Subject: Toy quadcopter for next year's range

Hello,

We sell toys through supermarket chains and want a toy quadcopter drone with propeller guards, for children of eight and up. The chains reopen our price every year, so this is a cheap product and every piece and every second at the bench counts. We plan 200,000 a year.

It will be flown in living rooms and calm gardens. With its guards on it must fit a space 360 mm square and 70 mm high in the carton, and weigh no more than 130 g in flight. It must hover for 0.11 hours, a little over six and a half minutes, on one charge, and still climb when the battery is half spent. Our chargers are for single-cell 3.7 V lithium. The radio is the 2.4 GHz four-channel gamepad transmitter that we already buy.

Children will fly it into walls. A touch at 0.8 m/s, from any side, must not bring a guard into the blades. It must also stand on carpet with a 10 mm pile without anything that turns touching the pile. We'd like a light under each corner, so that it can be seen overhead in a dim room.

A child should change the battery without tools. Broken propellers and guards come back to us as complaints, so a parent must be able to replace them with a small cross-head screwdriver. It has to pass ISO 8124-1; we'll arrange the test.

We are plastic moulders with a hand assembly line. Our tools can have three side cores at most, and nobody solders on the line. Boards, motors and other bought parts can come to us ready made.

Please tell us openly where a target can't be reached.

Regards,
Purchasing and product planning

The designer's answer:

**What the flight asks for**

I aim at 103 g, but size the hover at 28 g of lift for each of four rotors, 112 g in all, so that a heavier build still flies. The half-spent cell must lift more than the 130 g limit. A touch at 0.8 m/s carries 0.5 × 0.103 kg × 0.8² = 33 mJ into a guard. The hover time decides the propeller, and the propeller decides most of the rest.

**Large slow propellers, so a gear**

The simplest drive is a propeller straight on a motor. A small coreless motor can turn one of about 55 mm. For the same lift, hover power rises as the diameter falls. The geared craft hovers on an estimated 13 W with 137 mm propellers, so this one needs 13 × 137/55 = 32 W. That is 8 W a motor, too much for a 7 mm motor of 6 W, and 0.11 h of it takes 3.6 Wh, nearly twice the cell.

A 137 mm propeller straight on the motor fails too. It needs 3 mN m in hover; at 0.62 mN m/A that is 4.8 A, close to the 5 A of a blocked motor.

So each rotor gets one spur stage, 9 teeth to 56, ratio 6.22. Hover is at 4,900 rpm, with the motor at 30,500.

| At each rotor | Needed | Motor gives |
|---|---|---|
| Hover | 3.0 mN m | 3.5 mN m |
| Full throttle on a full cell, 6,200 rpm | 4.8 mN m | 5.0 mN m |

The cell is 3.7 V, 0.5 Ah, or 1.85 Wh. Hover takes 13 W × 0.11 h = 1.43 Wh, 77% of it.

**Fitting the gear under the blades**

With module 0.4 the same teeth would make a wheel about 23 mm across and a pod ring of 28 mm. Module 0.3 gives a wheel of 17.2 mm in a ring of 22.4 mm, with less plastic under the blades. The tooth force is only 4.8 mN m / 8.4 mm = 0.57 N.

The price is precision. The axes stand 9.80 mm apart and the pair runs from 9.68 to 9.92 mm. I therefore put motor and bearings in one acetal carrier, and one half of its mould forms both the motor's seat and the lower bush's. Seats in two separate shells would add the shells' fit to the error.

The shaft is hardened 420 steel in two bought oil-filled bronze bushes, 2 × 5 × 2 mm, whose middles are 12.5 mm apart. The overhung gear puts about 0.9 N on the lower bush: 0.9 / (2 × 2) = 0.22 MPa at 0.65 m/s, or 0.14 MPa m/s, an easy duty for such a bush, which takes about 1.8. The gear's hub carries the lift into the same bush, the carrier's gussets pass it to the upper shell, and end float is 0.3 mm.

**A hollow cross in two halves**

A tray with a canopy over the middle would save plastic, but leave four leads open along every arm. Two ABS shells with 1 mm walls, parted at one seam, enclose these leads, the board and the motors. Eight screws from below close them. The upper shell holds the carriers down, so each needs no screw of its own: the shell screw at the arm's neck passes through its tail.

Pods open below would let hair and sand into the gears. The lower shell therefore has a 1 mm floor under each gear, 0.6 mm below the pinion, with a slot for the carrier's shield. The drives go in from above, so the floors add no piece at the bench. They need no side core either, and weigh 1.2 g in all.

Rotor axes stand 150 mm apart along the sides, which leaves 13 mm between neighbouring propeller discs. The dome over the board stays inside the 37 mm radius that the blades leave free. Slots in flanks, deck and motor caps let out heat: 13 W goes in and about 6 W reaches the propellers. How hot the other 7 W makes the motors in their caps must be measured over a full charge.

**Guards that give, but not into the blades**

Closed hoops round all four propellers would cover every side. But only 13 mm lie between neighbouring discs, so a rod of 2.9 mm there would pass just 5 mm from the tips on either side. I take four separate arcs of 104 degrees, all from one mould and each replaced with one screw. Their ends are 5.8 mm balls.

The ring's inside is 15.5 mm from the blade tips. Three spokes run level nearly 9 mm under the lowest blade edge, then turn up at the disc's edge. Each is a T of polypropylene, 3.6 mm wide over a keel, because a flat strip of 1.4 mm would bend easily upward. With keels 4.4 mm deep at the root and 3.2 mm at the knee, a guard would by estimate take 48 mJ at mid-ring before a spoke nears the blades, but only 26 mJ on an end ball, where one spoke bears nearly all. At the 130 g limit a touch carries 0.5 × 0.13 kg × 0.8² = 42 mJ, or 42 / 26 = 1.6 times as much.

So the keels are 6.0 and 4.8 mm deep. That makes each spoke at least twice as stiff, with 66 mm⁴ instead of 33 at the root and 40 instead of 16 at the knee, and an end ball takes 2 × 26 = 52 mJ. As the 26 mJ is a guess, I also reckon one spoke as a beam, 62 mm long with 52 mm⁴ at its middle, that may rise 8.8 mm: 2 × 1,400 N/mm² × 52 × 8.8² / 62³ = 47 mJ, still above 42. The deeper keels cost 1.6 g in all.

**Standing on carpet**

Two snap-in skids raise the seam to 36 mm. The lowest turning part, the pinion, is then 22.4 mm up. A curved shield under each pod ends 13 mm up and meets the ground before the gear does. The skids are only 54 mm apart, so the craft can lean about 13 degrees before a shield touches.

**Cell, board and wires**

The cell slides in from the rear under the board. A hinged door with a fingernail latch stops it, and a window in the bay's floor lets a thumb push it out. The cell's plug goes in from below. Your single-cell 3.7 V chargers suit the cell, but I still need to know whether their plug fits its own.

The 42 mm board is screwed hard to four posts, so that its sensor sits level. Motors and lights come with leads that end in keyed plugs. Ribs beside the screw wells keep the leads below the seam, where the closing shell can't trap them. The antenna wire lies in the dome. A motor takes 1.75 A at peak through a 2 A connector; a blocked one draws about 5 A, so the firmware stops all four above 2.5 A for 0.3 s.

**What the moulds decide**

At 200,000 a year everything that isn't bought ready made is moulded, except the knurled and ground shaft. ABS makes the shells and door, polypropylene the parts that take knocks, acetal the drive, polycarbonate the lenses. The lower shell is the hardest tool: one side core for the cell's bay and two for the hinge pin, which is the limit. The upper shell needs none, as its core shuts off all the slots.

**Order at the bench**

1. Press bushes and motor into the carrier, pass the shaft down, press on the gear.
2. Cement lenses and lights in the lower shell, and seat the four drives.
3. Screw down the board, push in eight plugs and press the leads into their ribs.
4. Close the shells; fit cell, door, cell plug and skids.
5. Screw on guards, then propellers.

**Check against the brief**

I release nothing for tooling until the open blades have passed the safety test.

| Target | Verdict |
|---|---|
| 360 × 360 × 70 mm | Met: 325 × 325 × 61 mm |
| 130 g | Met on paper: 103 g aimed at, up to 118 g by a rough sum of the parts; to be weighed |
| 0.11 h hover on 3.7 V | Met on paper: 77% of the cell at 112 g; at 118 g 13 × (118/112)^1.5 = 14.1 W, or 84%; to be timed |
| Climb at half charge | Estimated lift 148 g; to be tested |
| Wall at 0.8 m/s, 33 mJ at 103 g and 42 mJ at 130 g | Met by estimate: at least 47 mJ on a single end ball, and more at mid-ring; to be tested |
| 10 mm carpet | Met standing level: 22.4 mm |
| Light under each corner | Met: one lamp and lens under each arm, 61 mm out from the centre |
| Battery without tools | Met; the latch's force, about 3 N, is to be tested |
| Propellers and guards by screwdriver | Met: one cross-head screw each |
| Three side cores, no soldering | Met |
| Your transmitter | Same 2.4 GHz band; pairing to be tested |
| ISO 8124-1 | To be tested, the open blades first |
| Cheap | Not costed; pieces, tools and bench time must be priced before release |

Weak spots, which are still open:

- The guards fend off flat walls, but fingers and table corners can reach the blades between them and from above. A finger-proof grille of only 15 g could bring the craft to 133 g, which is over the limit, and hover then takes about 13 × (133/112)^1.5 = 16.8 W, or the whole cell in 0.11 h, even before the grille's drag. So pack and manual must warn to keep fingers, hair and faces away, and the open blades must pass the safety test on a sample before tooling. If they fail, the craft needs a grille and a larger cell, and I must ask you for a higher weight limit.
- The slot in the floor under each gear leaves gaps of up to 1 mm round the shield, where fine hair and sand can still get in. A run on carpet and sand must show whether the slot needs a lip.
- Propellers of either hand fit any hub; only a printed letter tells them apart. A wrong one pushes down instead of up, so each hand needs its own shape of adapter and hub, which isn't drawn yet.
- The switch cuts only the electronics' supply, so the cell should be unplugged for storage. The manual must say so. Motors and lights do go off with the switch, because pull-downs on the board then hold their transistors off.

design.py (build123d, millimetres) builds the pieces and their assembly, and ends with product, the parts list, where each made piece names the folder of its shop programs. Its other words: bodies: what moves as one, the first standing still; joins: how the copies of a body hold; joints: a tree, each at 0 in the pose drawn; after: joints that move first; holds_by: the pair that keeps a setting, or hand, or load; stops: copies that meet at the end of a range; couples: gears, screws, belts and cables; cables: drawn only; order: each copy with the way it comes from, and how far; show: about six seconds of the product at work; beside: lies by the product; limbs: a latch, tab or flap that bends as part of its piece; yearly: how many are made in a year; spec: the ratings, loads, sizes and flows of such a product; turn: leaves its place by turning; drives: what moves each axis; balances: it walks, flies, swims or balances; tolerances: datums, sizes and fits that matter, by piece. Part 1 of 2:

FILE: design.py
"""Toy quadcopter with four geared rotors and guards, and its radio transmitter."""

import math
from functools import cache

from build123d import *


# The nose points to -x. Along an arm, u runs outward and v across. Heights of the craft count from the shells' seam.
SEAM = 36  # above the floor
ARMS = (135, 45, -45, -135)  # far left, far right, near right, near left
ROTOR_U = 106
BLADE_ANGLES = (7.5, 186.5, -55.5, 127)
WALL = 1.0
DRAFT, FINE_DRAFT = 1.0, 0.6

# Half an arm, from the waist to the tip: rim (u, v), crease of the deck (u, v), fullness of the flank.
UPPER_ROWS = [(22.5, 22.5, 16.7, 16.7, 0.42), (26, 19.5, 21, 13, 0.42), (31, 17, 28, 8.8, 0.42), (40, 14.4, 39, 5.2, 0.42),
              (50, 12.8, 50, 3.6, 0.42), (60, 11.4, 60, 2.9, 0.42), (70, 10.1, 70, 2.5, 0.44), (79, 9, 79, 2.4, 0.48),
              (87, 8.5, 87, 2.8, 0.55), (93, 9.5, 94, 3.9, 0.63), (99, 11.5, 100.5, 5.5, 0.72), (106, 12.5, 106.5, 6.4, 0.78),
              (113, 11.2, 111, 5.9, 0.8), (119, 6.7, 114.8, 3.6, 0.8), (121.5, 0, 116.2, 0, 0.8)]
DECK = (11.6, 6.1, 55)  # height at the centre and at the tips, and the radius over which it falls
BELLY_CREASE = [(17, 17), (21, 13.6), (28, 10.4), (39, 7.9), (50, 6.6), (60, 5.8), (70, 5.1), (79, 4.5), (87, 4.3), (94, 4.6),
                (100.5, 5.8), (106.5, 6.6), (111, 6), (114, 3.6), (115.2, 0)]
LOWER_ROWS = [(*row[:2], *crease, 0.78) for row, crease in zip(UPPER_ROWS, BELLY_CREASE)]
BELLY = (9.1, 7.1, 65)

# Dome, stripes, panels and louvres. Stripes and louvres are reliefs of the shell; the blue that is sprayed on them is left off.
DOME_X, DOME_Z, DOME_AXES = -2.9, 4.5, (26.9, 19.4, 14.3)
MID_STRIPE = (-28.3, 12.5, 9)  # from x, to x, width
SIDE_STRIPE = [(-9, 7.3), (-15, 8.6), (-21, 11.6), (-8, 12.8), (4, 12.4), (10.5, 7.4)]  # round its tip to its tail
RELIEF = 0.5
GATE_D, DIMPLE_D, DIMPLE_DEPTH = 2, 4, 0.4  # the sprue is cut off in a dimple on the crown
PANEL_LINE = [(19, -2.8), (35.7, -2.8), (38.3, 4), (40.2, 10.5)]  # u, v
PANEL_WAIST, GROOVE_W, GROOVE_DEPTH = 28.2, 0.8, 0.3
VENTS = [((18.3, 22.6), (16.3, 26.6)), ((20.8, 23.4), (18.7, 27.4))]  # x, y
VENT_W, RIVET = 0.9, (24.3, 23.7)
LOUVRE = [(42.4, 4.5), (69.2, 2.7), (73, 6.7), (51.6, 9.1), (47.3, 11.8), (44, 10.7)]
SLOTS, SLOT_U, SLOT_PITCH, SLOT_W, SLOT_LEAN = 5, 48.2, 4.2, 1.1, 2.2

# Motor caps
CAP_TOP, CAP_R, CAP_FOOT_R = 13, 4.7, 5.9
RAMP = [(94, 12.5), (88.5, 12.1), (85.5, 10.2), (81.5, 5.4)]
RAMP_W = 5

# Gearing, module 0.3, 9 to 56 teeth. The roots are deep, so that it runs at centres from 9.68 to 9.92
MODULE, PINION_TEETH, GEAR_TEETH, CENTRE_ALLOWANCE = 0.3, 9, 56, 0.05
PINION_TOOTH, GEAR_TOOTH = (1, 1.78, 0.58), (7.8, 8.62, 0.28)  # radius of root and tip, thickness on the pitch circle
CENTRES = MODULE * (PINION_TEETH + GEAR_TEETH) / 2 + CENTRE_ALLOWANCE
MOTOR_U = ROTOR_U - CENTRES
GEAR_Z, GEAR_FACE, GEAR_WEB, HUB_D = -13.2, 2, 1, 4.2
PINION_FACE, PINION_BORE = 3.5, 0.98

# Motor, carrier, shaft and bushes
MOTOR_D, MOTOR_L, MOTOR_Z, MOTOR_SHAFT, MOTOR_SHAFT_L, MOTOR_SEAT_L = 7, 20, -9.6, 1, 4, 2.6
PINION_Z = MOTOR_Z - MOTOR_SHAFT_L  # flush with the shaft's end
PLATE_Z, PLATE_R, SLEEVE_R, SLEEVE_TOP = -10.4, 10, 4.5, 3
TOWER_D, TOWER_TOP, GUSSET_TOP, GUSSET_ANGLE = 7, 7, 5.1, 55
BUSH_D, BUSH_BORE, BUSH_L, LOWER_BUSH_Z = 5, 2, 2, -7.5  # ISO 2795
SHAFT_D, SHAFT_WIRE, SHAFT_END_D, SHAFT_TOP = BUSH_BORE - 0.03, 2.1, 1.88, 13.6
SHAFT_GROOVE = (1.7, 10.8, 11.6)  # diameter, from, to
END_FLOAT = 0.3  # what is left when the shaft stands on the floor of the gear's bore
GEAR_PRESS, BUSH_PRESS, MOTOR_PRESS = 0.1, 0.05, 0.1  # the gear's is on the crests of the shaft's knurl, which cut into its bore
ADAPTER_Z, ADAPTER_D, ADAPTER_FLAT, ADAPTER_TOP, COLLAR_H = TOWER_TOP + 0.02, 4, 1.6, 18, 1
TAIL_T, TAIL_W, FORK_U, FORK_H = 1.2, 3.4, 87, 3
RING_Z, RING_R, RING_NOSE_R = -10.9, 11.2, 5.8  # below that height the pod steps in round the gear
GEAR_FLOOR_Z = -14.2
FOOT_Z, FOOT_R, FOOT_W, FOOT_TIP_W = -23, 8.95, 16, 8

# Propeller
PROP_R, BLADE_Z, SPINNER_TOP, PROP_HUB_D, CROSS_SCREW_Z = 68.5, 21.5, 25, 6.2, 15
CRANK, ROOT_EDGE, TIP_EDGE = (13, -12), 6.3, 4.8
BLADE_PITCH, BLADE_THICK = (21, 8), (1.5, 1.05)  # at the hub and at the tip
BLADE_EDGE, CAMBER = 0.65, 0.06

# Guard
GUARD_R, GUARD_Z, GUARD_ARC, ROD_D, BALL_D = 85.5, 21.5, 52, 2.9, 5.8
BAND_U, BAND_R, BAND_W, BAND_ARC, LEDGE_Z, BAND_T = 110, 8, 4.6, 98, 3.6, 4
SPOKE_U, SPOKE_W, SPOKE_T, SPOKE_KNEE, SPOKE_BEND_R, SPOKE_BLEND = 103.3, 3.6, 1.4, 77.5, 15, 1.2
# Each spoke is a T on a solid root: by estimate an end ball takes at least 47 mJ from a wall before its spoke nears the blades
SPOKE_ROOT, KEEL_W, KEEL_DEPTH = 18, 1.3, (6, 4.8)  # the keel's depth at the root and at the knee
GUARD_SCREW_U, TIP_BOSS_Z = BAND_U + BAND_R, 1.6
PEG_D, PEG_L = 1.9, 2.2

# Screws that form their own threads in the plastic
BODY_SCREW, PILOT_D, BOSS_D, WELL_D = (1.7, 6), 1.35, 3.5, 3.8
GUARD_SCREW, PROP_SCREW = (2, 10), (1.4, 4)
ROOT_SCREW_U, NECK_SCREW_U = 45, 78
RIB_ROWS = (2, 4, 6)

# Battery bay, door, board, lights and skids
BAY_FRONT, BAY_MOUTH, BAY_Z, BAY_W, BAY_H, BAY_DRAFT = -17.5, 28.5, -14.5, 25.6, 9.5, 0.55
ROOF_Z, THUMB_WINDOW = -8.3, (4, 19, 13)  # from x, to x, width
CELL = (42, 25, 8.5)
DOOR_X, DOOR_T, DOOR_W, HINGE_Z, HINGE_PIN = 25.3, 1.2, 27.6, -21.4, (1, 30)
HINGE_X, KEEL_Z = DOOR_X + DOOR_T, HINGE_Z - 1.7
HINGE_HOLE, HINGE_KNURL, KNUCKLE_D, DOOR_SWING = HINGE_PIN[0], 1.08, 2.9, 240
LATCH_Y, LATCH_ROOT, LATCH_BEAM, LATCH_LEDGE, LATCH_SLIT = -6, 10.5, 2.2, 3.6, 1.2
LATCH_X, LATCH_TOOTH, LATCH_PRESS = HINGE_X + 0.6, 1.05, 3.6  # the tooth's catching face and height; degrees that free it
BOARD, BOARD_T, BOARD_Z, BOARD_HOLES, BOARD_HOLE_D, BOARD_CORNER = 42, 0.8, -2.5, 17.5, 2.1, 3
BOARD_PEGS, BOARD_PEG_D = [(6.6, 18.9), (-6.6, -18.9)], 1.4
SWITCH_Y, SWITCH_TRAVEL, SWITCH_SLOT = 16.4, 2, 1.25
LEAD_D, CELL_LEAD_Y, LEAD_NOTCH = 1, -10.8, 4
MOTOR_LEAD_D, LAMP_LEAD_D, COMB_V, COMB_SLOT, COMB_DEPTH = 0.8, 0.6, 4.4, 1.5, 2.6

# Keyed two-pin connectors: length, width and height of the socket, and how far the plug stands out of it
CELL_PLUG, MOTOR_PLUG, LAMP_PLUG = (6.4, 4.6, 7, 4), (5.9, 4.5, 6, 2), (4.25, 3.2, 4.2, 1.4)  # 2.0 pitch, JST PH, Molex PicoBlade
CELL_SOCKET, MOTOR_SOCKET, LAMP_SOCKET = (4, -17.6), (17.6, 10.4), (11, 17.8)  # x, y; the last two in each corner
LENS_U, LENS_L, LENS_R, LENS_TILT = 61, 21, 3.2, 1.6
SKID_Y, SKID_HALF, SKID_W, SKID_T, SKID_PEG, SKID_PEG_L = 27, 34.5, 4.7, 2.4, 3.4, 6.5
SKID_BARB, SKID_SLIT = 0.4, 1.3
SKID_U = SKID_Y * math.sqrt(2)

# Transmitter: x across, y toward the shoulder buttons, heights from its seam
TX_FACE, TX_BRIDGE, TX_BACK = 13, 10, 17
TX_AT = (-142, 8.5, TX_BACK)
STICK_X, STICK_RING_R, STICK_BOSS_R, STICK_WINDOW, KNOB_R, KNOB_TOP = 37.5, 21.5, 15, 20, 8, 29
STICK_Z, STICK_BALL_R, STICK_TILT = 5, 13.2, 25
SLIDER_AT, SLIDER, SLIDER_TRAVEL = (3.5, -9.75, TX_BRIDGE - 1), (7.5, 5.5, 1.8), 7
HATCH, TX_SCREWS = (-26, 26, -22, 10), [(46, 8), (34, -11)]
CLUSTER, CLUSTER_R, KEY_R = (21.5, -20.5), 12.8, 6.6
BRIDGE_Y, SHOULDER_W, SHOULDER_Y = (-27, 14.5), 24, 27.5
GRIP_FROM, GRIP_LENGTH, GRIP_R, GRIP_SPLAY = (40, -8), 40, (21.8, 19), 14


def tan(degrees):
    return math.tan(math.radians(degrees))


def polar(r, degrees, u=0):
    return u + r * math.cos(math.radians(degrees)), r * math.sin(math.radians(degrees))


def post(x, y, d, root, tip, draft=DRAFT):
    """A drafted boss or core pin along z, d across at its tip."""
    wide, way = d / 2 + abs(tip - root) * tan(draft), Plane((x, y, root), (1, 0, 0), (0, 0, tip - root))
    return Solid.make_cone(wide, d / 2, abs(tip - root), way) if draft else Solid.make_cylinder(d / 2, abs(tip - root), way)


def rod(start, end, d):
    way = Vector(end) - Vector(start)
    return Solid.make_cylinder(d / 2, way.length, Plane(start, z_dir=way))


def block(x0, x1, y0, y1, z0, z1):
    return Solid.make_box(x1 - x0, y1 - y0, z1 - z0, Plane((x0, y0, z0)))


def oblong(x0, x1, y0, y1, z, r=0, grow=0):
    """A level rectangle with round corners."""
    face = Face(Wire.make_polygon([(x0 - grow, y0 - grow, z), (x1 + grow, y0 - grow, z), (x1 + grow, y1 + grow, z), (x0 - grow, y1 + grow, z)]))
    return (face.fillet_2d(r + grow, face.vertices()) if r else face).outer_wire()


def rib(x0, x1, y0, y1, root, tip, r=0, draft=DRAFT):
    """A drafted rib, pad or pocket along z, of that size at its tip."""
    return Solid.make_loft([oblong(x0, x1, y0, y1, root, r, abs(tip - root) * tan(draft)), oblong(x0, x1, y0, y1, tip, r)], True)


def outline(points, r=0):
    face = Face(Wire.make_polygon(points))
    return face.fillet_2d(r, face.vertices()) if r else face


def grown(face, by):
    return Face(face.outer_wire().offset_2d(by)) if by else face


def prism(face, z0, z1):
    return Solid.extrude(Pos(0, 0, z0) * face, (0, 0, z1 - z0))


def slot(a, b, width):
    with BuildSketch() as shape:
        SlotCenterPoint((Vector(a) + Vector(b)) / 2, b, width)
    return shape.sketch.face()


def turned(points):
    """A solid of revolution about z from (radius, height) corners."""
    return Solid.revolve(Face(Wire.make_polygon([(r, 0, z) for r, z in points])), 360, Axis.Z)


def both(*solids, about=Plane.XZ):
    return [s for solid in solids for s in (solid, solid.mirror(about))]


def on_arms(*solids):
    return [Rot(0, 0, angle) * solid for angle in ARMS for solid in solids]


def height(crown, r):
    centre, tip, spread = crown
    return tip + (centre - tip) * math.exp(-(r / spread) ** 2.3)


# ---------------------------------------------------------------- the skin of the craft

def flank(row, crown, t):
    """A point on the flank, which curves from the rim (t = 0) to the crease (t = 1)."""
    u0, v0, u1, v1, full = row
    run, rise = 0.06 * t * (1 - t) + t * t, 2 * full * t * (1 - t) + t * t
    return Vector(u0 + (u1 - u0) * run, v0 + (v1 - v0) * run, height(crown, math.hypot(u1, v1)) * rise)


def contour(rows, crown, t, inset):
    """The flank's points from waist to tip, moved inward square to the skin."""
    line = [flank(row, crown, t) for row in rows]
    wider = [Vector(line[1].Y, line[1].X, line[1].Z), *line, Vector(line[-2].X, -line[-2].Y, line[-2].Z)]
    ups = [flank(row, crown, t + 0.01) - p for row, p in zip(rows, line)]
    alongs = [(c - b).normalized() + (b - a).normalized() for a, b, c in zip(wider, wider[1:], wider[2:])]
    return [p - up.cross(along).normalized() * inset for p, up, along in zip(line, ups, alongs)]


def half_arm(rows, points):
    """A curve through the points, square to the mirror planes at waist and tip."""
    steps = [0]
    for a, b in zip(rows, rows[1:]):
        steps.append(steps[-1] + math.hypot(b[0] - a[0] + b[2] - a[2], b[1] - a[1] + b[3] - a[3]) / 2)
    first, last = ((points[i] - points[j]).length / (steps[i] - steps[j]) for i, j in ((1, 0), (-1, -2)))
    return Edge.make_spline(points, [Vector(1, -1, 0).normalized() * first, Vector(0, -last, 0)], parameters=steps, scale=False)


@cache
def skin(side, inset=0):
    """The X-shaped body above (1) or below (-1) the seam, inset from its outside. An inset body reaches past the seam."""
    rows, crown = (UPPER_ROWS, DECK) if side > 0 else (LOWER_ROWS, BELLY)
    lines = [contour(rows, crown, t, inset) for t in (-0.1 if inset > 0 else 0, 0.3, 0.55, 0.8, 1.08)]
    lines[0] = [Vector(p.X, p.Y, -1 if inset > 0 else 0) for p in lines[0]]
    curves = [half_arm(rows, line) for line in lines]
    lid = half_arm(rows, [Vector(p.X, p.Y, 16) for p in lines[-1]])
    side_faces = [Shell.make_loft([Wire([c]) for c in part]).face() for part in (curves, (curves[-1], lid))]
    faces = [*on_arms(*both(*side_faces)), *(Face(Wire(on_arms(*both(curve)))) for curve in (curves[0], lid))]
    grid, sections = range(-99, 100, 11), []
    for x in grid:
        top = Edge.make_spline([(x, y, height(crown, math.hypot(x, y)) - inset) for y in grid], parameters=list(grid))
        sections.append(Wire([top, *Wire.make_polygon([top @ 1, (x, grid[-1], 20), (x, grid[0], 20), top @ 0], close=False).edges()]))
    body = Solid(Shell(faces)).fix().cut(Solid.make_loft(sections)).solid()
    return body if side > 0 else body.mirror(Plane.XY)


@cache
def dome(inset=0):
    a, b, c = (half - inset for half in DOME_AXES)
    sections = []
    for across in range(-78, 79, 12):
        share, y = polar(1, across)
        arch = Edge.make_spline([(DOME_X + a * share * x, b * y, DOME_Z + c * share * z) for x, z in (polar(1, t) for t in range(-15, 196, 14))], parameters=list(range(16)))
        sections.append(Wire([arch, Edge.make_line(arch @ 1, arch @ 0)]))
    egg = Solid.make_loft(sections)
    return egg.cut(block(-50, 50, -50, 50, -20, DOME_Z + 0.2)).solid()


def mid_stripe():
    front, rear, width = MID_STRIPE
    return prism(Face(oblong(front, rear, -width / 2, width / 2, 0, width / 2 - 0.6)), DOME_Z + 1, 25) & dome(-RELIEF)


def side_stripes(depth, grow=0):
    """What lies outside the dome, and down to that depth in it, within the two short stripes."""
    inner, outer = Edge.make_three_point_arc(*SIDE_STRIPE[:3]), Edge.make_three_point_arc(*SIDE_STRIPE[2:5])
    face = Face(Wire([inner, outer, Edge.make_tangent_arc(outer @ 1, outer % 1, SIDE_STRIPE[5]), Edge.make_line(SIDE_STRIPE[5], SIDE_STRIPE[0])]))
    ends = face.vertices().sort_by(Axis.X)
    return both(prism(grown(face.fillet_2d(0.4, [ends[0], ends[-1]]), grow), DOME_Z + 1, 25).cut(dome(depth)).cut(skin(1, depth)).solid())


def louvre_panels(depth, grow=0):
    """The same within the eight louvred panels."""
    panel = prism(grown(outline(LOUVRE, 0.6), grow), 0.5, 14).cut(skin(1, depth).rotate(Axis.Z, -ARMS[1]))
    return on_arms(*both(panel.solid()))


def louvre_slots():
    inner = lambda u: LOUVRE[0][1] + (LOUVRE[1][1] - LOUVRE[0][1]) * (u - LOUVRE[0][0]) / (LOUVRE[1][0] - LOUVRE[0][0])
    starts = [SLOT_U + k * SLOT_PITCH for k in range(SLOTS)]
    return [prism(slot((u, inner(u) + 1.4), (u + SLOT_LEAN, inner(u) + 3.6 - k * 0.15), SLOT_W), 0.5, 14) for k, u in enumerate(starts)]


CROWN_Z = DOME_Z + DOME_AXES[2] + RELIEF


def gate_dimple():
    """The hollow round the sprue's stump."""
    floor, stump = CROWN_Z - DIMPLE_DEPTH, GATE_D / 2
    return turned([(stump, floor), (stump + 0.3, floor), (DIMPLE_D / 2, CROWN_Z), (DIMPLE_D / 2, CROWN_Z + 1), (stump, CROWN_Z + 1)]).translate((DOME_X, 0, 0))


def motor_cap(inset=0):
    """The vented cap over a motor, and the ramp that takes its leads down into the arm."""
    top, foot = CAP_TOP - inset, 2
    cap = Solid.make_cone(CAP_FOOT_R - inset, CAP_R - inset, top - foot, Plane((MOTOR_U, 0, foot)))
    cap = cap.fillet(0.8 - inset / 2, [cap.edges().filter_by(GeomType.CIRCLE).sort_by(Axis.Z)[-1]])
    back = [(u + inset * k / 3, z - inset * (1 - k / 9)) for k, (u, z) in enumerate(RAMP)]
    curve = Edge.make_spline([(u, -4, z) for u, z in back])
    side = Face(Wire([curve, *Wire.make_polygon([curve @ 1, (back[-1][0] - 0.3, -4, foot), (back[0][0], -4, foot), curve @ 0], close=False).edges()]))
    half = RAMP_W / 2 - inset
    ramp = Solid.extrude(side, (0, 8, 0)) & rib(70, 100, -half, half, 0, CAP_TOP, draft=2)
    return [cap, ramp.solid()]


def band(grow=0):
    """The arc by which a guard sits on its pod."""
    with BuildSketch() as shape:
        SlotArc(Edge.make_three_point_arc(*(polar(BAND_R, a, BAND_U) for a in (-BAND_ARC, 0, BAND_ARC))), BAND_W + 2 * grow)
    return shape.sketch.face()


PEGS = [polar(BAND_R, way * BAND_ARC, BAND_U) for way in (1, -1)]


def upper_outside(inset=0):
    """Upper shell as one full body; inset by the wall it is the room within."""
    body = skin(1, inset).fuse(dome(inset), *on_arms(*motor_cap(inset)))
    ledge = prism(band(0.15 + inset), LEDGE_Z - inset, 10)
    apron = block(BAND_U + 1, 130, -15, 15, LEDGE_Z - inset, 10).cut(post(BAND_U, 0, 2 * BAND_R, 0, 12, 0))
    return body.cut(*on_arms(ledge.fuse(apron).clean()))


def upper_grooves():
    """The two panels' outlines, sunk into deck and flank."""
    corners = [Vector(p).rotate(Axis.Z, ARMS[1]) for p in PANEL_LINE]
    left = [Vector(-p.X, p.Y) for p in corners]
    waist = Edge.make_three_point_arc(corners[-1], (0, PANEL_WAIST), left[-1])
    line = Wire([*Wire.make_polygon(corners, close=False).edges(), waist, *Wire.make_polygon(left, close=False).edges()])
    groove = prism(Face(line.offset_2d(GROOVE_W / 2)), 2, 14).cut(skin(1, GROOVE_DEPTH), dome(-0.1))
    return both(groove.solid())


def upper_openings():
    """Slots, vents and holes that go right through the upper shell."""
    cap_vents = [prism(slot(polar(2.2, a, MOTOR_U), polar(3.1, a, MOTOR_U), VENT_W), 8, 15) for a in (0, 90, 180, 270)]
    side_vent = prism(slot(polar(4.5, 135, MOTOR_U), polar(5.6, 135, MOTOR_U), VENT_W), 2.5, 15)
    ramp_vents = [prism(slot((u, -0.7), (u, 0.7), VENT_W), 4, 15) for u in (84, 86.4, 89.5)]
    holes = [post(ROTOR_U, 0, TOWER_D + 0.5, 3, 9, 0), post(GUARD_SCREW_U, 0, GUARD_SCREW[0] + 0.25, 0.5, 9, 0),
             *(post(u, v, PEG_D + 0.2, 0.5, 9, 0) for u, v in PEGS)]
    vents = both(*both(*(prism(slot(a, b, VENT_W), 5, 14) for a, b in VENTS)), about=Plane.YZ)
    return [*vents, *on_arms(*both(*louvre_slots(), side_vent), *cap_vents, *ramp_vents, *holes)]


def upper_room():
    """The inside, less the screw bosses with their pilot holes, and a pin in each cap that keeps the motor in mesh"""
    bosses = [post(u, 0, BOSS_D, 12, 0, FINE_DRAFT).cut(post(u, 0, PILOT_D - 0.1, -1, height(DECK, u) - 1.2, FINE_DRAFT)) for u in (ROOT_SCREW_U, NECK_SCREW_U)]
    tip_pad = rib(GUARD_SCREW_U - 1.9, 124, -1.9, 1.9, 5, TIP_BOSS_Z, 1.5)
    motor_stop = post(MOTOR_U, 0, 1.2, CAP_TOP, MOTOR_Z + MOTOR_L + 0.3, 3)
    backing = [*side_stripes(WALL + RELIEF, 0.9), *louvre_panels(WALL + RELIEF, 0.5)]  # the wall stays even behind the sunk reliefs
    return upper_outside(WALL).cut(*on_arms(*bosses, tip_pad, motor_stop)).cut(*backing)


@cache
def make_upper_shell():
    with BuildPart() as shell:
        add(upper_outside())
        with BuildSketch(Plane.XY.offset(height(DECK, math.hypot(*RIVET)) + 0.3)):
            with GridLocations(2 * RIVET[0], 2 * RIVET[1], 2, 2):
                Circle(0.5)
        extrude(amount=-3)
        add(mid_stripe())
        add([*upper_grooves(), *side_stripes(RELIEF), *louvre_panels(RELIEF), gate_dimple()], mode=Mode.SUBTRACT)
        add(upper_room(), mode=Mode.SUBTRACT)
        add(upper_openings(), mode=Mode.SUBTRACT)
    return shell.part


# ---------------------------------------------------------------- lower shell but for its rim and the pods' rings

def teardrop(big, small, z):
    """The outline round a rotor's gear and its motor."""
    a = math.degrees(math.acos((small - big) / CENTRES))
    p, q = (*polar(big, a, ROTOR_U), z), (*polar(small, a, MOTOR_U), z)
    p2, q2 = (p[0], -p[1], z), (q[0], -q[1], z)
    return Wire([Edge.make_three_point_arc(p2, (ROTOR_U + big, 0, z), p), Edge.make_line(p, q),
                 Edge.make_three_point_arc(q, (MOTOR_U - small, 0, z), q2), Edge.make_line(q2, p2)])


def pod(*levels):
    """A teardrop-shaped body through (height, inset from the ring's outside)."""
    return Solid.make_loft([teardrop(RING_R - inset, RING_NOSE_R - inset, z) for z, inset in levels], True)


def bay_half(x, size):
    return size / 2 + (x - BAY_FRONT) * tan(BAY_DRAFT)


def bay(to=BAY_MOUTH + 1):
    """The cell's tunnel, which widens toward the door, and the door's seat."""
    def section(x, more=0):
        w, h = bay_half(x, BAY_W) + more, bay_half(x, BAY_H)
        return Wire.make_polygon([(x, -w, BAY_Z - h), (x, w, BAY_Z - h), (x, w, BAY_Z + h), (x, -w, BAY_Z + h)])
    return Solid.make_loft([section(BAY_FRONT), section(to)], True).fuse(Solid.make_loft([section(DOOR_X, 0.75), section(to, 0.75)], True)).clean()


def battery_box():
    def section(z, grow, sloped):
        corners = [(x, way * (bay_half(x, BAY_W) + WALL + grow), z - sloped * (x - BAY_FRONT) * tan(BAY_DRAFT))
                   for x, way in ((BAY_FRONT - WALL - grow, -1), (BAY_MOUTH - 1 + grow, -1), (BAY_MOUTH - 1 + grow, 1), (BAY_FRONT - WALL - grow, 1))]
        return Wire.make_polygon(corners)
    floor = BAY_Z - BAY_H / 2 - WALL
    box = Solid.make_loft([section(floor, 0, 1), section(-5, 0.3, 0)], True)
    box = box.fillet(0.9, [e for e in box.edges() if e.center().X < BAY_MOUTH - 3 and e.center().Z < -6])
    frame = rib(DOOR_X - 1.2, BAY_MOUTH - 0.2, -HINGE_PIN[1] / 2 - 0.1, HINGE_PIN[1] / 2 + 0.1, -5.2, KEEL_Z, 0.5)
    keels = [rib(BAY_FRONT + 3, end, y - 0.45, y + 0.45, floor + 0.3, KEEL_Z, 0.3) for y, end in ((-9, 18), (0, 0), (9, 18))]  # they keep knocks off the cell
    return box.fuse(frame, *keels, post(0, 0, 3, floor + 0.3, KEEL_Z, 5))


def lens_window(grow=0):
    return prism(slot((LENS_U - LENS_L / 2 + LENS_R, 0), (LENS_U + LENS_L / 2 - LENS_R, 0), 2 * (LENS_R + 0.15 + grow)), -12, -4)


WELLS = [(ROOT_SCREW_U, 0), (NECK_SCREW_U, -TAIL_T)]  # place, height of the top


def skid_seat():
    return -height(BELLY, SKID_U) - 0.6


def lower_outside():
    under = GEAR_FLOOR_Z - WALL
    ring = pod((under, WALL + 0.35), (under + 0.5, WALL + 0.05), (RING_Z - 0.7, WALL), (RING_Z, 0), (-2, -0.25))
    body = skin(-1).fuse(battery_box(), *on_arms(ring, post(SKID_U, 0, SKID_PEG + 2.6, -7.8, skid_seat(), 5)))
    wells = [post(u, 0, WELL_D, -11, top - WALL) for u, top in WELLS]
    socket = post(SKID_U, 0, SKID_PEG + 0.1, -11, skid_seat() + SKID_PEG_L + 0.4, 0)
    return body.cut(*on_arms(*wells, socket))


def lower_ribs(root):
    """Ribs on the walls, whose tongues stand into the upper shell and locate it."""
    ribs = []
    for k in RIB_ROWS:
        u, v = UPPER_ROWS[k][:2]
        ribs.append(rib(u - 0.35, u + 0.35, v - 3.2, v + 1, root, -0.05, draft=FINE_DRAFT))
    return both(*ribs)


def lead_combs():
    """Ribs beside the screw wells, whose notches pinch the leads below the seam and away from the bosses."""
    notch = lambda u: rib(u - 1, u + 1, COMB_V - COMB_SLOT / 2, COMB_V + COMB_SLOT / 2, 1, -COMB_DEPTH)
    return both(*(rib(u - 0.35, u + 0.35, 2.75, COMB_V + 2, -11, -0.05, draft=FINE_DRAFT).cut(notch(u)) for u, _ in WELLS))


def lower_tongues():
    tongues = [rib(u - 0.33, u + 0.33, v - 3.1, v - 1.45, -0.3, 1.2, draft=FINE_DRAFT) for u, v in (UPPER_ROWS[k][:2] for k in RIB_ROWS)]
    return on_arms(*both(*tongues))


def tip_boss():
    return post(GUARD_SCREW_U, 0, 3.7, -3.6, TIP_BOSS_Z, FINE_DRAFT)


def tip_pilot():
    return post(GUARD_SCREW_U, 0, 1.5, 2, -4, FINE_DRAFT)


def lower_room():
    pods = pod((PLATE_Z, WALL + 0.1), (-2, WALL - 0.1))
    over_bay = rib(BAY_FRONT + 0.2, BAY_MOUTH - 1.2, -BAY_W / 2, BAY_W / 2, -3, ROOF_Z, 1)
    room = skin(-1, WALL).fuse(over_bay, *on_arms(pods))
    wells = [post(u, 0, WELL_D + 1.8, -11, top) for u, top in WELLS]
    socket = post(SKID_U, 0, SKID_PEG + 2, -11, skid_seat() + SKID_PEG_L)
    board_u = BOARD_HOLES * math.sqrt(2)
    board_post = post(board_u, 0, BOSS_D + 0.3, -11, BOARD_Z).cut(post(board_u, 0, PILOT_D - 0.05, -2, -8, FINE_DRAFT))
    pegs = [post(x, y, BOARD_PEG_D + 0.8, -11, BOARD_Z).fuse(post(x, y, BOARD_PEG_D - 0.2, BOARD_Z, BOARD_Z + 1.9, 3)) for x, y in BOARD_PEGS]
    tip_web = rib(GUARD_SCREW_U - 1.6, 124, -1.5, 1.5, -8, -0.05, 1, FINE_DRAFT)
    return room.cut(*pegs, *on_arms(*wells, socket, board_post, tip_web, *lower_ribs(-11), *lead_combs()))


def lower_openings():
    gear_hole = pod((GEAR_FLOOR_Z, 2.05), (PLATE_Z + 1, 2))
    # Below the step the carrier's shield is the pod's wall, and passes the floor's edge
    foot_slot = block(ROTOR_U + 3, 130, -FOOT_W / 2 - 0.3, FOOT_W / 2 + 0.3, -20, RING_Z + 0.1).cut(post(ROTOR_U, 0, 2 * FOOT_R - 0.6, -21, GEAR_FLOOR_Z, 0))
    foot_way = pod((PLATE_Z - 2, WALL + 0.13), (PLATE_Z + 1, WALL + 0.13)) & block(ROTOR_U + 3, 130, -FOOT_W / 2 - 0.3, FOOT_W / 2 + 0.3, -20, 0)
    screws = [post(u, 0, BODY_SCREW[0] + 0.25, top - 2, top + 1, 0) for u, top in WELLS]
    switch = block(-SWITCH_TRAVEL / 2 - SWITCH_SLOT, SWITCH_TRAVEL / 2 + SWITCH_SLOT, SWITCH_Y - SWITCH_SLOT, SWITCH_Y + SWITCH_SLOT, -12, -6)
    socket = prism(Face(oblong(-CELL_PLUG[0] / 2, CELL_PLUG[0] / 2, -CELL_PLUG[1] / 2, CELL_PLUG[1] / 2, 0, 0.1, 0.35)), -12, -6).translate(CELL_SOCKET)
    return [switch, socket, *on_arms(gear_hole.fuse(foot_way, foot_slot).clean(), lens_window(), *screws)]


def bay_windows():
    """Lightening in the roof, the notch for the door's latch, and a window in the floor where a thumb slides the cell out."""
    roof, (x0, x1, width) = (BAY_Z + BAY_H / 2 - 0.5, ROOF_Z + 1), THUMB_WINDOW
    return [prism(Face(oblong(BAY_FRONT + 3, 20, -10, 10, 0, 3)), *roof), block(DOOR_X - 0.3, LATCH_X + 0.15, LATCH_Y - 2.3, LATCH_Y + 2.3, *roof),
            prism(Face(oblong(x0, x1, -width / 2, width / 2, 0, 4)), KEEL_Z - 1, BAY_Z)]


def door_gap():
    return rib(DOOR_X - 0.8, BAY_MOUTH + 2, -DOOR_W / 2 - 0.2, DOOR_W / 2 + 0.2, HINGE_Z - 3, BAY_Z - 3, draft=FINE_DRAFT).fuse(
        rib(DOOR_X - 3, BAY_MOUTH, -DOOR_W / 2 - 0.15, DOOR_W / 2 + 0.15, HINGE_Z - 3, HINGE_Z + 0.6, draft=FINE_DRAFT)).clean()


def hinge_hole(d):
    return rod((HINGE_X, -20, HINGE_Z), (HINGE_X, 20, HINGE_Z), d)


@cache
def make_lower_shell():
    with BuildPart() as shell:
        add(lower_outside())
        add(lower_room(), mode=Mode.SUBTRACT)
        add([*lower_tongues(), *on_arms(tip_boss())])
        add([*lower_openings(), *on_arms(tip_pilot())], mode=Mode.SUBTRACT)
        add([bay(), *bay_windows(), door_gap(), hinge_hole(HINGE_HOLE)], mode=Mode.SUBTRACT)
    return shell.part


DOOR_TOP = BAY_Z + bay_half(DOOR_X, BAY_H) - 0.3
LATCH_END, BEAM_Z = LATCH_Y - 2.1, DOOR_TOP - LATCH_BEAM


@cache
def make_battery_door():
    """It is the cell's rear stop. About 3 N on the ledge free its latch."""
    half, foot = DOOR_W / 2, HINGE_Z + 2.5
    with BuildPart() as door:
        with BuildSketch(Plane.YZ.offset(DOOR_X)):
            with Locations((0, (DOOR_TOP + HINGE_Z + 1.1) / 2)):
                RectangleRounded(DOOR_W, DOOR_TOP - HINGE_Z - 1.1, 0.4)
            with Locations((LATCH_ROOT, BEAM_Z - LATCH_SLIT / 2)):  # the slit that frees the latch's beam
                SlotOverall(DOOR_W, LATCH_SLIT, align=(Align.MAX, Align.CENTER), mode=Mode.SUBTRACT)
            with Locations((LATCH_END, DOOR_TOP - LEAD_NOTCH)):  # the cell's leads leave by this corner
                Rectangle(half, 2 * LEAD_NOTCH, align=(Align.MAX, Align.MIN), mode=Mode.SUBTRACT)
        extrude(amount=DOOR_T)
        with BuildSketch(Plane.YZ.offset(HINGE_X)):  # a ledge for the fingernail stiffens the beam, and a buttress carries its root down into the door
            Polygon((LATCH_END, DOOR_TOP), (LATCH_END, BEAM_Z), (LATCH_ROOT, BEAM_Z), (LATCH_ROOT, foot), (half - 0.4, foot), (half - 0.4, DOOR_TOP), align=None)
        extrude(amount=LATCH_LEDGE, taper=FINE_DRAFT)
        with BuildSketch(Plane.XZ):
            Polygon((HINGE_X, foot), (HINGE_X + LATCH_LEDGE, foot), (HINGE_X + LATCH_LEDGE, BEAM_Z - LATCH_SLIT), align=None)
        extrude(amount=-half, mode=Mode.SUBTRACT)
        with BuildSketch(Plane.XZ.offset(-LATCH_Y)):  # tooth with its lead-in
            Polygon((LATCH_X, DOOR_TOP), (LATCH_X, DOOR_TOP + LATCH_TOOTH), (LATCH_X - 0.35, DOOR_TOP + LATCH_TOOTH), (DOOR_X, DOOR_TOP), (HINGE_X, DOOR_TOP - 0.5), align=None)
        extrude(amount=1.9, both=True)
        for y in (-half, half - 3):
            add(rod((HINGE_X, y, HINGE_Z), (HINGE_X, y + 3, HINGE_Z), KNUCKLE_D))
            add(block(DOOR_X, HINGE_X, y, y + 3, HINGE_Z, HINGE_Z + 2))
        add(hinge_hole(HINGE_PIN[0] + 0.15), mode=Mode.SUBTRACT)
    return door.part


LAMP_X, LAMP_Z, FLANGE_Z = -5, 0.6, WALL + 0.06


@cache
def make_lens():
    """Origin: on the arm's underside, in the middle of the window."""
    with BuildPart() as lens:
        with BuildSketch():
            SlotOverall(LENS_L, 2 * LENS_R)
            split(bisect_by=Plane.XZ)
        revolve(axis=Axis.X)
        split(bisect_by=Plane.XY, keep=Keep.BOTTOM)
        with BuildSketch():
            SlotOverall(LENS_L, 2 * LENS_R)
        extrude(amount=FLANGE_Z)
        with BuildSketch(Plane.XY.offset(FLANGE_Z)):
            SlotOverall(LENS_L + 3.4, 2 * LENS_R + 2)
        extrude(amount=WALL)
        with BuildSketch():
            SlotOverall(LENS_L - 2.1, 2 * LENS_R - 2.1)
        extrude(amount=3, mode=Mode.SUBTRACT)
        with BuildSketch():
            SlotOverall(LENS_L - 2.1, 2 * LENS_R - 2.1)
            split(bisect_by=Plane.XZ)
        revolve(axis=Axis.X, mode=Mode.SUBTRACT)
        cradle = block(LAMP_X + 1.1, LAMP_X + 2.7, -2.6, 2.6, -1.2, FLANGE_Z + WALL).fuse(rod((LAMP_X + 1.1, 0, 0), (LAMP_X + 2.7, 0, 0), 5)).cut(block(-20, 20, -5, 5, FLANGE_Z + WALL, 5))
        add(cradle.cut(rod((-12, 0, LAMP_Z), (12, 0, LAMP_Z), 3.06), block(-12, 12, -1.53, 1.53, LAMP_Z, 5)))
    return lens.part


@cache
def make_skid():
    """Its slit pegs snap through the shell's sockets, and a firm pull draws them out. Origin: on the floor under the middle of the runner."""
    top, z, r = SEAM + skid_seat(), SKID_T / 2, SKID_PEG / 2
    catch = top + SKID_PEG_L + 0.05
    barb = turned([(0, catch - 0.15), (r - SKID_BARB - 0.1, catch - 0.15), (r, catch + SKID_BARB - 0.05), (r, catch + 0.7), (r - 0.6, catch + 2), (0, catch + 2)])  # 45 degrees below
    with BuildPart() as skid:
        with BuildLine(Plane.XZ) as runner:
            FilletPolyline((-SKID_HALF, z + 3), (-SKID_HALF + 5, z), (SKID_HALF - 5, z), (SKID_HALF, z + 3), radius=8)
        with BuildSketch(Plane(runner.wire() @ 0, (0, 1, 0), runner.wire() % 0)):
            Ellipse(SKID_W / 2, SKID_T / 2)
        sweep(path=runner.wire())
        for x in (-SKID_Y, SKID_Y):
            with BuildSketch(Plane((x, 0, z))):
                Ellipse(1.4, 1.9)
            with BuildSketch(Plane((x, 0, top))):
                Ellipse(2.1, 2.2)
            loft()
            add(post(x, 0, SKID_PEG, top, catch + 0.55, 0))
            add(block(x - SKID_SLIT / 2, x + SKID_SLIT / 2, -3, 3, top + 2, catch + 3), mode=Mode.SUBTRACT)
            prong = barb.translate((SKID_BARB, 0, 0)) & block(SKID_SLIT / 2, 3, -3, 3, top, catch + 3)
            add([half.translate((x, 0, 0)) for half in both(prong, about=Plane.YZ)])
    return skid.part


# ---------------------------------------------------------------- guard; origin on the rotor's axis, at the seam

SPOKE_Z = LEDGE_Z + BAND_T - SPOKE_T / 2
SPOKES = [(SPOKE_U, -45), (ROTOR_U, 0), (SPOKE_U, 45)]  # where each one's line crosses the arm's, and its angle


def spoke_place(start, angle):
    return Pos(start - ROTOR_U, 0, 0) * Rot(0, 0, angle)


def spoke_reach(start, angle, r):
    """How far along a spoke it is r from the rotor's axis."""
    along, across = polar(ROTOR_U - start, angle)
    return along + math.sqrt(r * r - across * across)


def spoke_path(start, angle):
    """Along x: level from the root, then curving up to the ring."""
    at = lambda r, z: (spoke_reach(start, angle, r), 0, z)
    with BuildLine() as path:
        FilletPolyline((SPOKE_ROOT - 2, 0, SPOKE_Z), at(SPOKE_KNEE, SPOKE_Z), at(GUARD_R - 1.6, GUARD_Z), at(GUARD_R + 0.3, GUARD_Z), radius=(SPOKE_BEND_R, 1.8))
    return path.wire()


def spoke_keel(start, angle):
    """The rib under a spoke, deepest near the root; it runs out in the ring."""
    path, at = spoke_path(start, angle), lambda r, z: (spoke_reach(start, angle, r), 0, z)
    deep, shallow = (SPOKE_Z - SPOKE_T / 2 - depth for depth in KEEL_DEPTH)
    with BuildLine() as under:
        FilletPolyline((SPOKE_ROOT - 2, 0, LEDGE_Z + 0.2), (SPOKE_ROOT + 4, 0, deep), at(SPOKE_KNEE + 2.2, shallow), at(GUARD_R + 0.3, GUARD_Z - 0.5), radius=(8, SPOKE_BEND_R + 2))
    side = Face(Wire([*path.edges(), *under.edges(), *(Edge.make_line(path @ k, under.wire() @ k) for k in (0, 1))]))
    return Solid.extrude(Pos(0, -2, 0) * side, (0, 4, 0)) & rib(0, 2 * GUARD_R, -KEEL_W / 2, KEEL_W / 2, GUARD_Z + 1, deep - 0.1, draft=FINE_DRAFT)


def guard_root():
    """The band with the spokes' solid roots, blended in the corners."""
    roots = [spoke_place(start, angle) * slot((12.2, 0), (SPOKE_ROOT - 0.5, 0), SPOKE_W + 0.1) for start, angle in SPOKES]
    face = (Pos(-ROTOR_U, 0, 0) * band()).fuse(*roots).clean().face()
    off_rim = lambda p: abs(math.hypot(p.X + ROTOR_U - BAND_U, p.Y) - BAND_R - BAND_W / 2)
    return face.fillet_2d(SPOKE_BLEND, [p for p in face.vertices() if off_rim(p) < 0.01 and p.X > BAND_U - ROTOR_U])


@cache
def make_guard():
    ends = [(*polar(GUARD_R, a), GUARD_Z) for a in (-GUARD_ARC, 0, GUARD_ARC)]
    with BuildPart() as guard:
        root = Pos(0, 0, SPOKE_Z) * guard_root()
        extrude(root, SPOKE_T / 2, (0, 0, 1))
        fillet(guard.edges().group_by(Axis.Z)[-1], 0.4)
        extrude(root, SPOKE_Z - LEDGE_Z, (0, 0, -1), taper=FINE_DRAFT)
        ring = Edge.make_three_point_arc(*ends)
        with BuildSketch(Plane(ring @ 0, (0, 0, -1), ring % 0)):
            Circle(ROD_D / 2)
        sweep(path=ring)
        with Locations(ends[0], ends[2]):
            Sphere(BALL_D / 2)
        for start, angle in SPOKES:
            path = spoke_place(start, angle) * spoke_path(start, angle)
            with BuildSketch(Plane(path @ 0, polar(1, angle + 90), path % 0)):
                RectangleRounded(SPOKE_W, SPOKE_T, 0.6)
            sweep(path=path)
            add(spoke_place(start, angle) * spoke_keel(start, angle))
        for u, v in PEGS:
            add(post(u - ROTOR_U, v, PEG_D - 0.1, LEDGE_Z + 0.5, LEDGE_Z - PEG_L))
        add(post(GUARD_SCREW_U - ROTOR_U, 0, GUARD_SCREW[0] + 0.2, 0, 10, 0), mode=Mode.SUBTRACT)
    return guard.part


# ---------------------------------------------------------------- propeller; origin on the rotor's axis, at the seam

def blade_curve(x, lift):
    """Across the blade at that radius: its camber line, lifted by that share of the thickness."""
    root, out = math.tanh(x / 6), abs(x) / PROP_R
    along = lambda pair: pair[0] + (pair[1] - pair[0]) * out
    middle, half = -3.5 * root * (1 - out), 10 - 5 * out
    points = []
    for y in range(-15, 16, 3):
        k = (y - middle) / half
        thick = BLADE_EDGE + (along(BLADE_THICK) - BLADE_EDGE) * math.exp(-1.2 * k * k)
        bow = 2 * half * CAMBER * root * root * (1 - math.exp(-k * k))
        points.append((x, y, BLADE_Z + y * tan(along(BLADE_PITCH)) * root - bow + lift * thick))
    return Edge.make_spline(points, parameters=list(range(len(points))))


def blade_sheet(upper, lower):
    """The twisted sheet of both blades, between two curves for each radius."""
    pairs = [(upper(x), lower(x)) for x in range(-72, 73, 4)]
    return Solid.make_loft([Wire([a, Edge.make_line(a @ 1, b @ 1), b, Edge.make_line(b @ 0, a @ 0)]) for a, b in pairs])


def planform():
    half = [(1, ROOT_EDGE + 0.1), (PROP_R, TIP_EDGE), (PROP_R, -TIP_EDGE), CRANK, (4, -ROOT_EDGE + 0.3)]
    face = outline([*half, *((-x, -y) for x, y in half)])
    face = face.fillet_2d(3, [p for p in face.vertices() if abs(p.X) > PROP_R - 1])
    return face.fillet_2d(2, [p for p in face.vertices() if 3 < abs(p.X) < CRANK[0] + 1])


PROP_Z = ADAPTER_Z + COLLAR_H
SCREW_SEAT = PROP_HUB_D / 2 - 0.35


ADAPTER_TIP_R = ADAPTER_D / 2 - (ADAPTER_TOP - PROP_Z) * tan(FINE_DRAFT)


def adapter_flat(play=0, higher=0):
    return rib(-5, 5, ADAPTER_FLAT + play, 6, ADAPTER_TOP + 1, PROP_Z + 1.2 + higher, draft=FINE_DRAFT)


def prop_socket():
    """The hub's bore, flatted for the adapter, and its coring"""
    r, play = ADAPTER_D / 2, 0.04
    bore = turned([(0, PROP_Z - 1), (r + 0.3, PROP_Z - 1), (r + 0.3, PROP_Z), (r + play, PROP_Z + 0.4),
                   (ADAPTER_TIP_R + play, ADAPTER_TOP + 0.4), (0, ADAPTER_TOP + 0.4)]).cut(adapter_flat(play, 0.3))
    return bore.fuse(post(0, 0, 2.6, ADAPTER_TOP, SPINNER_TOP - 1.7))


def prop_screw_hole():
    return rod((0, 0, CROSS_SCREW_Z), (0, 6, CROSS_SCREW_Z), PROP_SCREW[0] + 0.15).fuse(rod((0, SCREW_SEAT, CROSS_SCREW_Z), (0, 6, CROSS_SCREW_Z), 3))


@cache
def make_propeller_a():
    """Turns anticlockwise, seen from above. The letter that is printed on it, by which it is fitted, is left off."""
    r = PROP_HUB_D / 2
    with BuildPart() as propeller:
        add(blade_sheet(lambda x: blade_curve(x, 0.5), lambda x: blade_curve(x, -0.5)))
        add(block(-80, 80, -20, 20, 10, 30).cut(prism(planform(), 5, 35)), mode=Mode.SUBTRACT)
        with BuildSketch(Plane.XZ):
            with BuildLine():
                Polyline((0, SPINNER_TOP), (0, PROP_Z), (r - 0.1, PROP_Z), (r + 0.1, BLADE_Z), (r + 0.05, BLADE_Z + 0.9))
                TangentArc((0, SPINNER_TOP), (r + 0.05, BLADE_Z + 0.9), tangent=(1, 0))
            make_face()
        revolve(axis=Axis.Z)
        add([prop_socket(), prop_screw_hole()], mode=Mode.SUBTRACT)
    return propeller.part


def make_propeller_b():
    """Turns clockwise."""
    with BuildPart() as propeller:
        add(make_propeller_a())
        mirror(about=Plane.YZ, mode=Mode.REPLACE)
    return propeller.part


# ---------------------------------------------------------------- drive unit; origin on the rotor's axis, at the seam

def involute_gear(teeth, tooth):
    """A spur gear's face, with a tooth on +x."""
    pitch, slope, (root, tip, thick) = MODULE * teeth / 2, math.radians(20), tooth
    base = pitch * math.cos(slope)
    inv = lambda a: math.tan(a) - a
    half = lambda r: math.degrees(thick / (2 * pitch) + inv(slope) - inv(math.acos(min(base / r, 1))))
    low, step, edges = max(base, root), 360 / teeth, []
    for k in range(teeth):
        for way in (-1, 1):
            edges.append(Edge.make_three_point_arc(*(polar(r, k * step + way * half(r)) for r in (low, (low + tip) / 2, tip))))
            if root < low:
                edges.append(Edge.make_line(*(polar(r, k * step + way * half(r)) for r in (root, low))))
        edges.append(Edge.make_line(polar(tip, k * step - half(tip)), polar(tip, k * step + half(tip))))
        edges.append(Edge.make_line(polar(root, k * step + half(root)), polar(root, (k + 1) * step - half(root))))
    return Face(Wire(edges))


HUB_TOP, SHAFT_FOOT = LOWER_BUSH_Z - END_FLOAT, GEAR_Z + GEAR_WEB


@cache
def make_main_gear():
    """It is pressed on until the shaft stands on the floor of its blind bore."""
    bore = (SHAFT_END_D - GEAR_PRESS) / 2
    with BuildPart() as gear:
        add(prism(involute_gear(GEAR_TEETH, GEAR_TOOTH), GEAR_Z, GEAR_Z + GEAR_FACE))
        add(post(0, 0, 13.6, GEAR_Z + GEAR_FACE, GEAR_Z + GEAR_WEB, 3), mode=Mode.SUBTRACT)
        add(post(0, 0, HUB_D, GEAR_Z + GEAR_WEB, HUB_TOP))
        with BuildSketch(Plane.XY.offset(GEAR_Z)):
            with PolarLocations(4.6, 6):
                Circle(1.4)
        extrude(amount=GEAR_FACE, mode=Mode.SUBTRACT)
        add(turned([(0, SHAFT_FOOT), (bore, SHAFT_FOOT), (bore, HUB_TOP - 0.4), (bore + 0.3, HUB_TOP), (0, HUB_TOP)]), mode=Mode.SUBTRACT)
    return gear.part


@cache
def make_pinion():
    """Moulded pinion with shifted teeth; an unshifted one is too small for this wheel. The motor's maker presses it on while the shaft's rear end can still be backed up."""
    with BuildPart() as pinion:
        add(prism(involute_gear(PINION_TEETH, PINION_TOOTH), 0, PINION_FACE))
        Cylinder(PINION_BORE / 2, 3 * PINION_FACE, mode=Mode.SUBTRACT)
    return pinion.part


def shaft_profile(journal=SHAFT_D, groove=True):
    end, wire, (neck, low, high) = SHAFT_END_D / 2, SHAFT_WIRE / 2, SHAFT_GROOVE
    waist = [(journal / 2, low), (neck / 2, low), (neck / 2, high), (wire, high)] if groove else []
    return [(0, SHAFT_FOOT), (end - 0.2, SHAFT_FOOT), (end, SHAFT_FOOT + 0.35), (end, HUB_TOP), (journal / 2, LOWER_BUSH_Z), *waist,
            (wire, SHAFT_TOP - 0.25), (wire - 0.15, SHAFT_TOP), (0, SHAFT_TOP)]


@cache
def make_rotor_shaft():
    """Hardened, and ground from the gear up into the adapter. The lower end is smaller, so that its knurl passes the bushes. Both knurls are drawn plain, over their crests"""
    with BuildPart() as shaft:
        with BuildSketch(Plane.XZ):
            Polygon(*shaft_profile(), align=None)
        revolve(axis=Axis.Z)
    return shaft.part


BUSH_LEAD = 0.2


@cache
def make_bush():
    r, bore = BUSH_D / 2, BUSH_BORE / 2
    with BuildPart() as bush:
        with BuildSketch(Plane.XZ):
            Polygon((bore, 0), (r - BUSH_LEAD, 0), (r, BUSH_LEAD), (r, BUSH_L - BUSH_LEAD), (r - BUSH_LEAD, BUSH_L), (bore, BUSH_L), align=None)
        revolve(axis=Axis.Z)
    return bush.part


def adapter_pilot():
    return rod((0, -3, CROSS_SCREW_Z), (0, 3, CROSS_SCREW_Z), 1.1)


def adapter_body():
    r = ADAPTER_D / 2
    return turned([(0, ADAPTER_Z), (r + 0.6, ADAPTER_Z), (r + 0.6, PROP_Z), (r, PROP_Z), (ADAPTER_TIP_R, ADAPTER_TOP - 0.5), (r - 0.5, ADAPTER_TOP),
                   (0, ADAPTER_TOP)]).cut(adapter_flat(), adapter_pilot())


@cache
def make_adapter():
    """It is moulded over the shaft, whose groove takes the rotor's lift and whose knurl its torque."""
    with BuildPart() as adapter:
        add(adapter_body())
        add(make_rotor_shaft(), mode=Mode.SUBTRACT)
    return adapter.part


PLATE_T = MOTOR_Z - PLATE_Z + 0.2


def tower_bore():
    seat, upper = (BUSH_D - BUSH_PRESS) / 2, TOWER_TOP - BUSH_L
    lower = LOWER_BUSH_Z + BUSH_L
    return turned([(0, PLATE_Z - 1), (2.8, PLATE_Z - 1), (2.7, LOWER_BUSH_Z - 0.4), (seat, LOWER_BUSH_Z), (seat, lower), (2.27, lower), (2.15, upper),
                   (seat, upper), (seat, TOWER_TOP + 1), (0, TOWER_TOP + 1)])


def motor_ledge_way():
    """The strip across the motor's seat in which its two ledges lie."""
    return rib(-1.1, 1.1, -6, 6, MOTOR_Z + MOTOR_SEAT_L + 1, PLATE_Z - 1, draft=3)


def motor_bore():
    """A short press seat for the motor's front, open below but for two ledges, and above it four ribs that grip the case."""
    seat, top = (MOTOR_D - MOTOR_PRESS) / 2, SLEEVE_TOP + 1
    plain = turned([(0, PLATE_Z - 1), (seat, PLATE_Z - 1), (seat, SLEEVE_TOP - 0.5), (seat + 0.45, top), (0, top)])
    ledges = motor_ledge_way().cut(block(-5, 5, -2.3, 2.3, -20, 0), block(-5, 5, -9, 9, MOTOR_Z, 0))
    relief = turned([(0, MOTOR_Z + MOTOR_SEAT_L), (seat + 0.08, MOTOR_Z + MOTOR_SEAT_L), (seat + 0.2, top), (0, top)])
    ribs = [rib(-5, 5, -0.25, 0.25, MOTOR_Z, top + 1, draft=FINE_DRAFT).rotate(Axis.Z, a) for a in (45, -45)]
    return plain.cut(ledges).fuse(relief.cut(*ribs)).clean()

def carrier_foot():
    """A curved shield, stiff by its arc, which keeps the gear off the ground."""
    lean = (PLATE_Z - FOOT_Z) * tan(0.55)
    shell = turned([(FOOT_R, PLATE_Z), (PLATE_R, PLATE_Z), (PLATE_R - lean, FOOT_Z), (FOOT_R + lean, FOOT_Z)])
    half = [(FOOT_W / 2, PLATE_Z + 0.1), (FOOT_W / 2 - 0.3, GEAR_Z - 1), (FOOT_TIP_W / 2, FOOT_Z + 0.05)]
    front = outline([(3, y, z) for y, z in (*half, *((-y, z) for y, z in half[::-1]))])
    return shell & Solid.extrude(front.fillet_2d(3, front.vertices().group_by(Axis.Z)[0]), (PLATE_R, 0, 0))


@cache
def make_carrier():
    motor, eye = -CENTRES, NECK_SCREW_U - ROTOR_U
    with BuildPart() as carrier:
        add(prism(Face(teardrop(PLATE_R, SLEEVE_R + 0.15, 0)), PLATE_Z, PLATE_Z + PLATE_T).translate((-ROTOR_U, 0, 0)))
        add(post(0, 0, 2 * PLATE_R - 2.6, PLATE_Z, PLATE_Z + 2, 0).cut(block(-20, -4.2, -10, 10, -20, 0)), mode=Mode.SUBTRACT)
        add(post(0, 0, TOWER_D, PLATE_Z, TOWER_TOP, FINE_DRAFT))
        add(post(motor, 0, 2 * SLEEVE_R, PLATE_Z, SLEEVE_TOP, FINE_DRAFT))
        add(rib(motor + 3.8, -3, -0.4, 0.4, PLATE_Z, SLEEVE_TOP - 0.5, draft=FINE_DRAFT))
        side = [(3, PLATE_Z), (PLATE_R - 0.4, PLATE_Z), (PLATE_R - 0.4, PLATE_Z + 1.4), (5.1, -4.5), (4.8, GUSSET_TOP), (3, GUSSET_TOP)]
        gusset = Solid.extrude(outline([(x, -1, z) for x, z in side]), (0, 2, 0)) & rib(0, 12, -0.4, 0.4, PLATE_Z - 1, TOWER_TOP, draft=FINE_DRAFT)
        add([gusset.rotate(Axis.Z, a) for a in (-GUSSET_ANGLE, 0, GUSSET_ANGLE)])  # their tops carry the rotor's lift into the upper shell
        with BuildSketch(Plane.XY.offset(-TAIL_T)):  # the tail is clamped between the shells' bosses
            with Locations(((eye + motor) / 2, 0)):
                Rectangle(motor - eye, TAIL_W)
            with Locations((eye, 0)):
                Circle(2.5)
                Circle(1, mode=Mode.SUBTRACT)
        extrude(amount=TAIL_T)
        fork = FORK_U - ROTOR_U  # it pinches the motor's leads, and holds them under the cap's ramp
        add(both(rib(fork - 0.8, fork + 0.8, COMB_SLOT / 2 + 0.05, TAIL_W / 2 - 0.08, -0.1, FORK_H)))
        add(carrier_foot())
        add(tower_bore(), mode=Mode.SUBTRACT)
        add(motor_bore().translate((motor, 0, 0)), mode=Mode.SUBTRACT)
        add(rib(motor - 1.2, motor + 1.2, -6, 6, SLEEVE_TOP + 1, MOTOR_Z + 5), mode=Mode.SUBTRACT)  # windows let the sleeve spring
    return carrier.part


# ---------------------------------------------------------------- board and bought parts

CORNERS = [(-1, 1), (1, 1), (1, -1), (-1, -1)]  # of the board, toward rotors 1 to 4
ANTENNA_PAD = (-17.3, 0)
BOARD_SCREWS = [polar(BOARD_HOLES * math.sqrt(2), angle) for angle in ARMS]


@cache
def make_flight_board():
    """It is screwed down hard on four posts, so that its sensor is level; the sensor's own filter takes out the rotors' shaking."""
    with BuildPart() as board:
        with BuildSketch():
            RectangleRounded(BOARD, BOARD, BOARD_CORNER)
            with Locations(*BOARD_SCREWS):
                Circle(BOARD_HOLE_D / 2, mode=Mode.SUBTRACT)
            with Locations(*BOARD_PEGS):
                Circle(BOARD_PEG_D / 2 + 0.15, mode=Mode.SUBTRACT)
        extrude(amount=BOARD_T)
    return board.part


@cache
def make_motor():
    """Coreless 7 x 20 motor, shaft down: case, fixed magnet and brush cap."""
    r = MOTOR_D / 2
    with BuildPart() as motor:
        with BuildSketch(Plane.XZ):
            Polygon((0.52, 0), (r - 0.3, 0), (r, 0.3), (r, MOTOR_L - 0.5), (r - 0.4, MOTOR_L - 0.5), (r - 0.4, MOTOR_L), (0, MOTOR_L), (0, 17.6), (3.1, 17.6),
                    (3.1, 1.5), (2.4, 1.5), (2.4, 15.5), (0.52, 15.5), align=None)
        revolve(axis=Axis.Z)
    return motor.part


@cache
def make_armature():
    """The motor's shaft with its bell-shaped coil."""
    r, end = MOTOR_SHAFT / 2, -MOTOR_SHAFT_L
    with BuildPart() as armature:
        with BuildSketch(Plane.XZ):
            Polygon((0, end), (r - 0.1, end), (r, end + 0.1), (r, 15.6), (0.9, 15.6), (0.9, 16), (2.55, 16), (2.55, 2.5), (2.95, 2.5), (2.95, 16.8), (0.8, 16.8), (0.8, 17.5), (0, 17.5), align=None)
        revolve(axis=Axis.Z)
    return armature.part


@cache
def make_screw(d, length):
    """Pan-head thread-forming screw with a cross recess."""
    head, high = 0.95 * d, 0.83 * d
    with BuildPart() as screw:
        with BuildSketch(Plane.XZ):
            Polygon((0, -length), (0.09 * d, -length), (d / 2, 0.8 * d - length), (d / 2, 0), (head, 0), (head, 0.55 * high), (0.68 * head, high), (0, high), align=None)
        revolve(axis=Axis.Z)
        with Locations((0, 0, high)):
            Box(1.1 * d, 0.24 * d, high, mode=Mode.SUBTRACT)
            Box(0.24 * d, 1.1 * d, high, mode=Mode.SUBTRACT)
    return screw.part


@cache
def make_cell():
    with BuildPart() as cell:
        Box(*CELL)
        fillet(cell.edges().filter_by(Axis.X), 1.5)
    return cell.part


@cache
def make_lamp():
    """3 mm LED, flange on z = 0."""
    with BuildPart() as lamp:
        Cylinder(1.9, 1, align=(Align.CENTER, Align.CENTER, Align.MIN))
        Cylinder(1.5, 3.66, align=(Align.CENTER, Align.CENTER, Align.MIN))
        with Locations((0, 0, 3.66)):
            Sphere(1.5)
        with Locations((-1.25, 0, -2), (1.25, 0, -2)):
            Box(0.5, 0.5, 4)
    return lamp.part
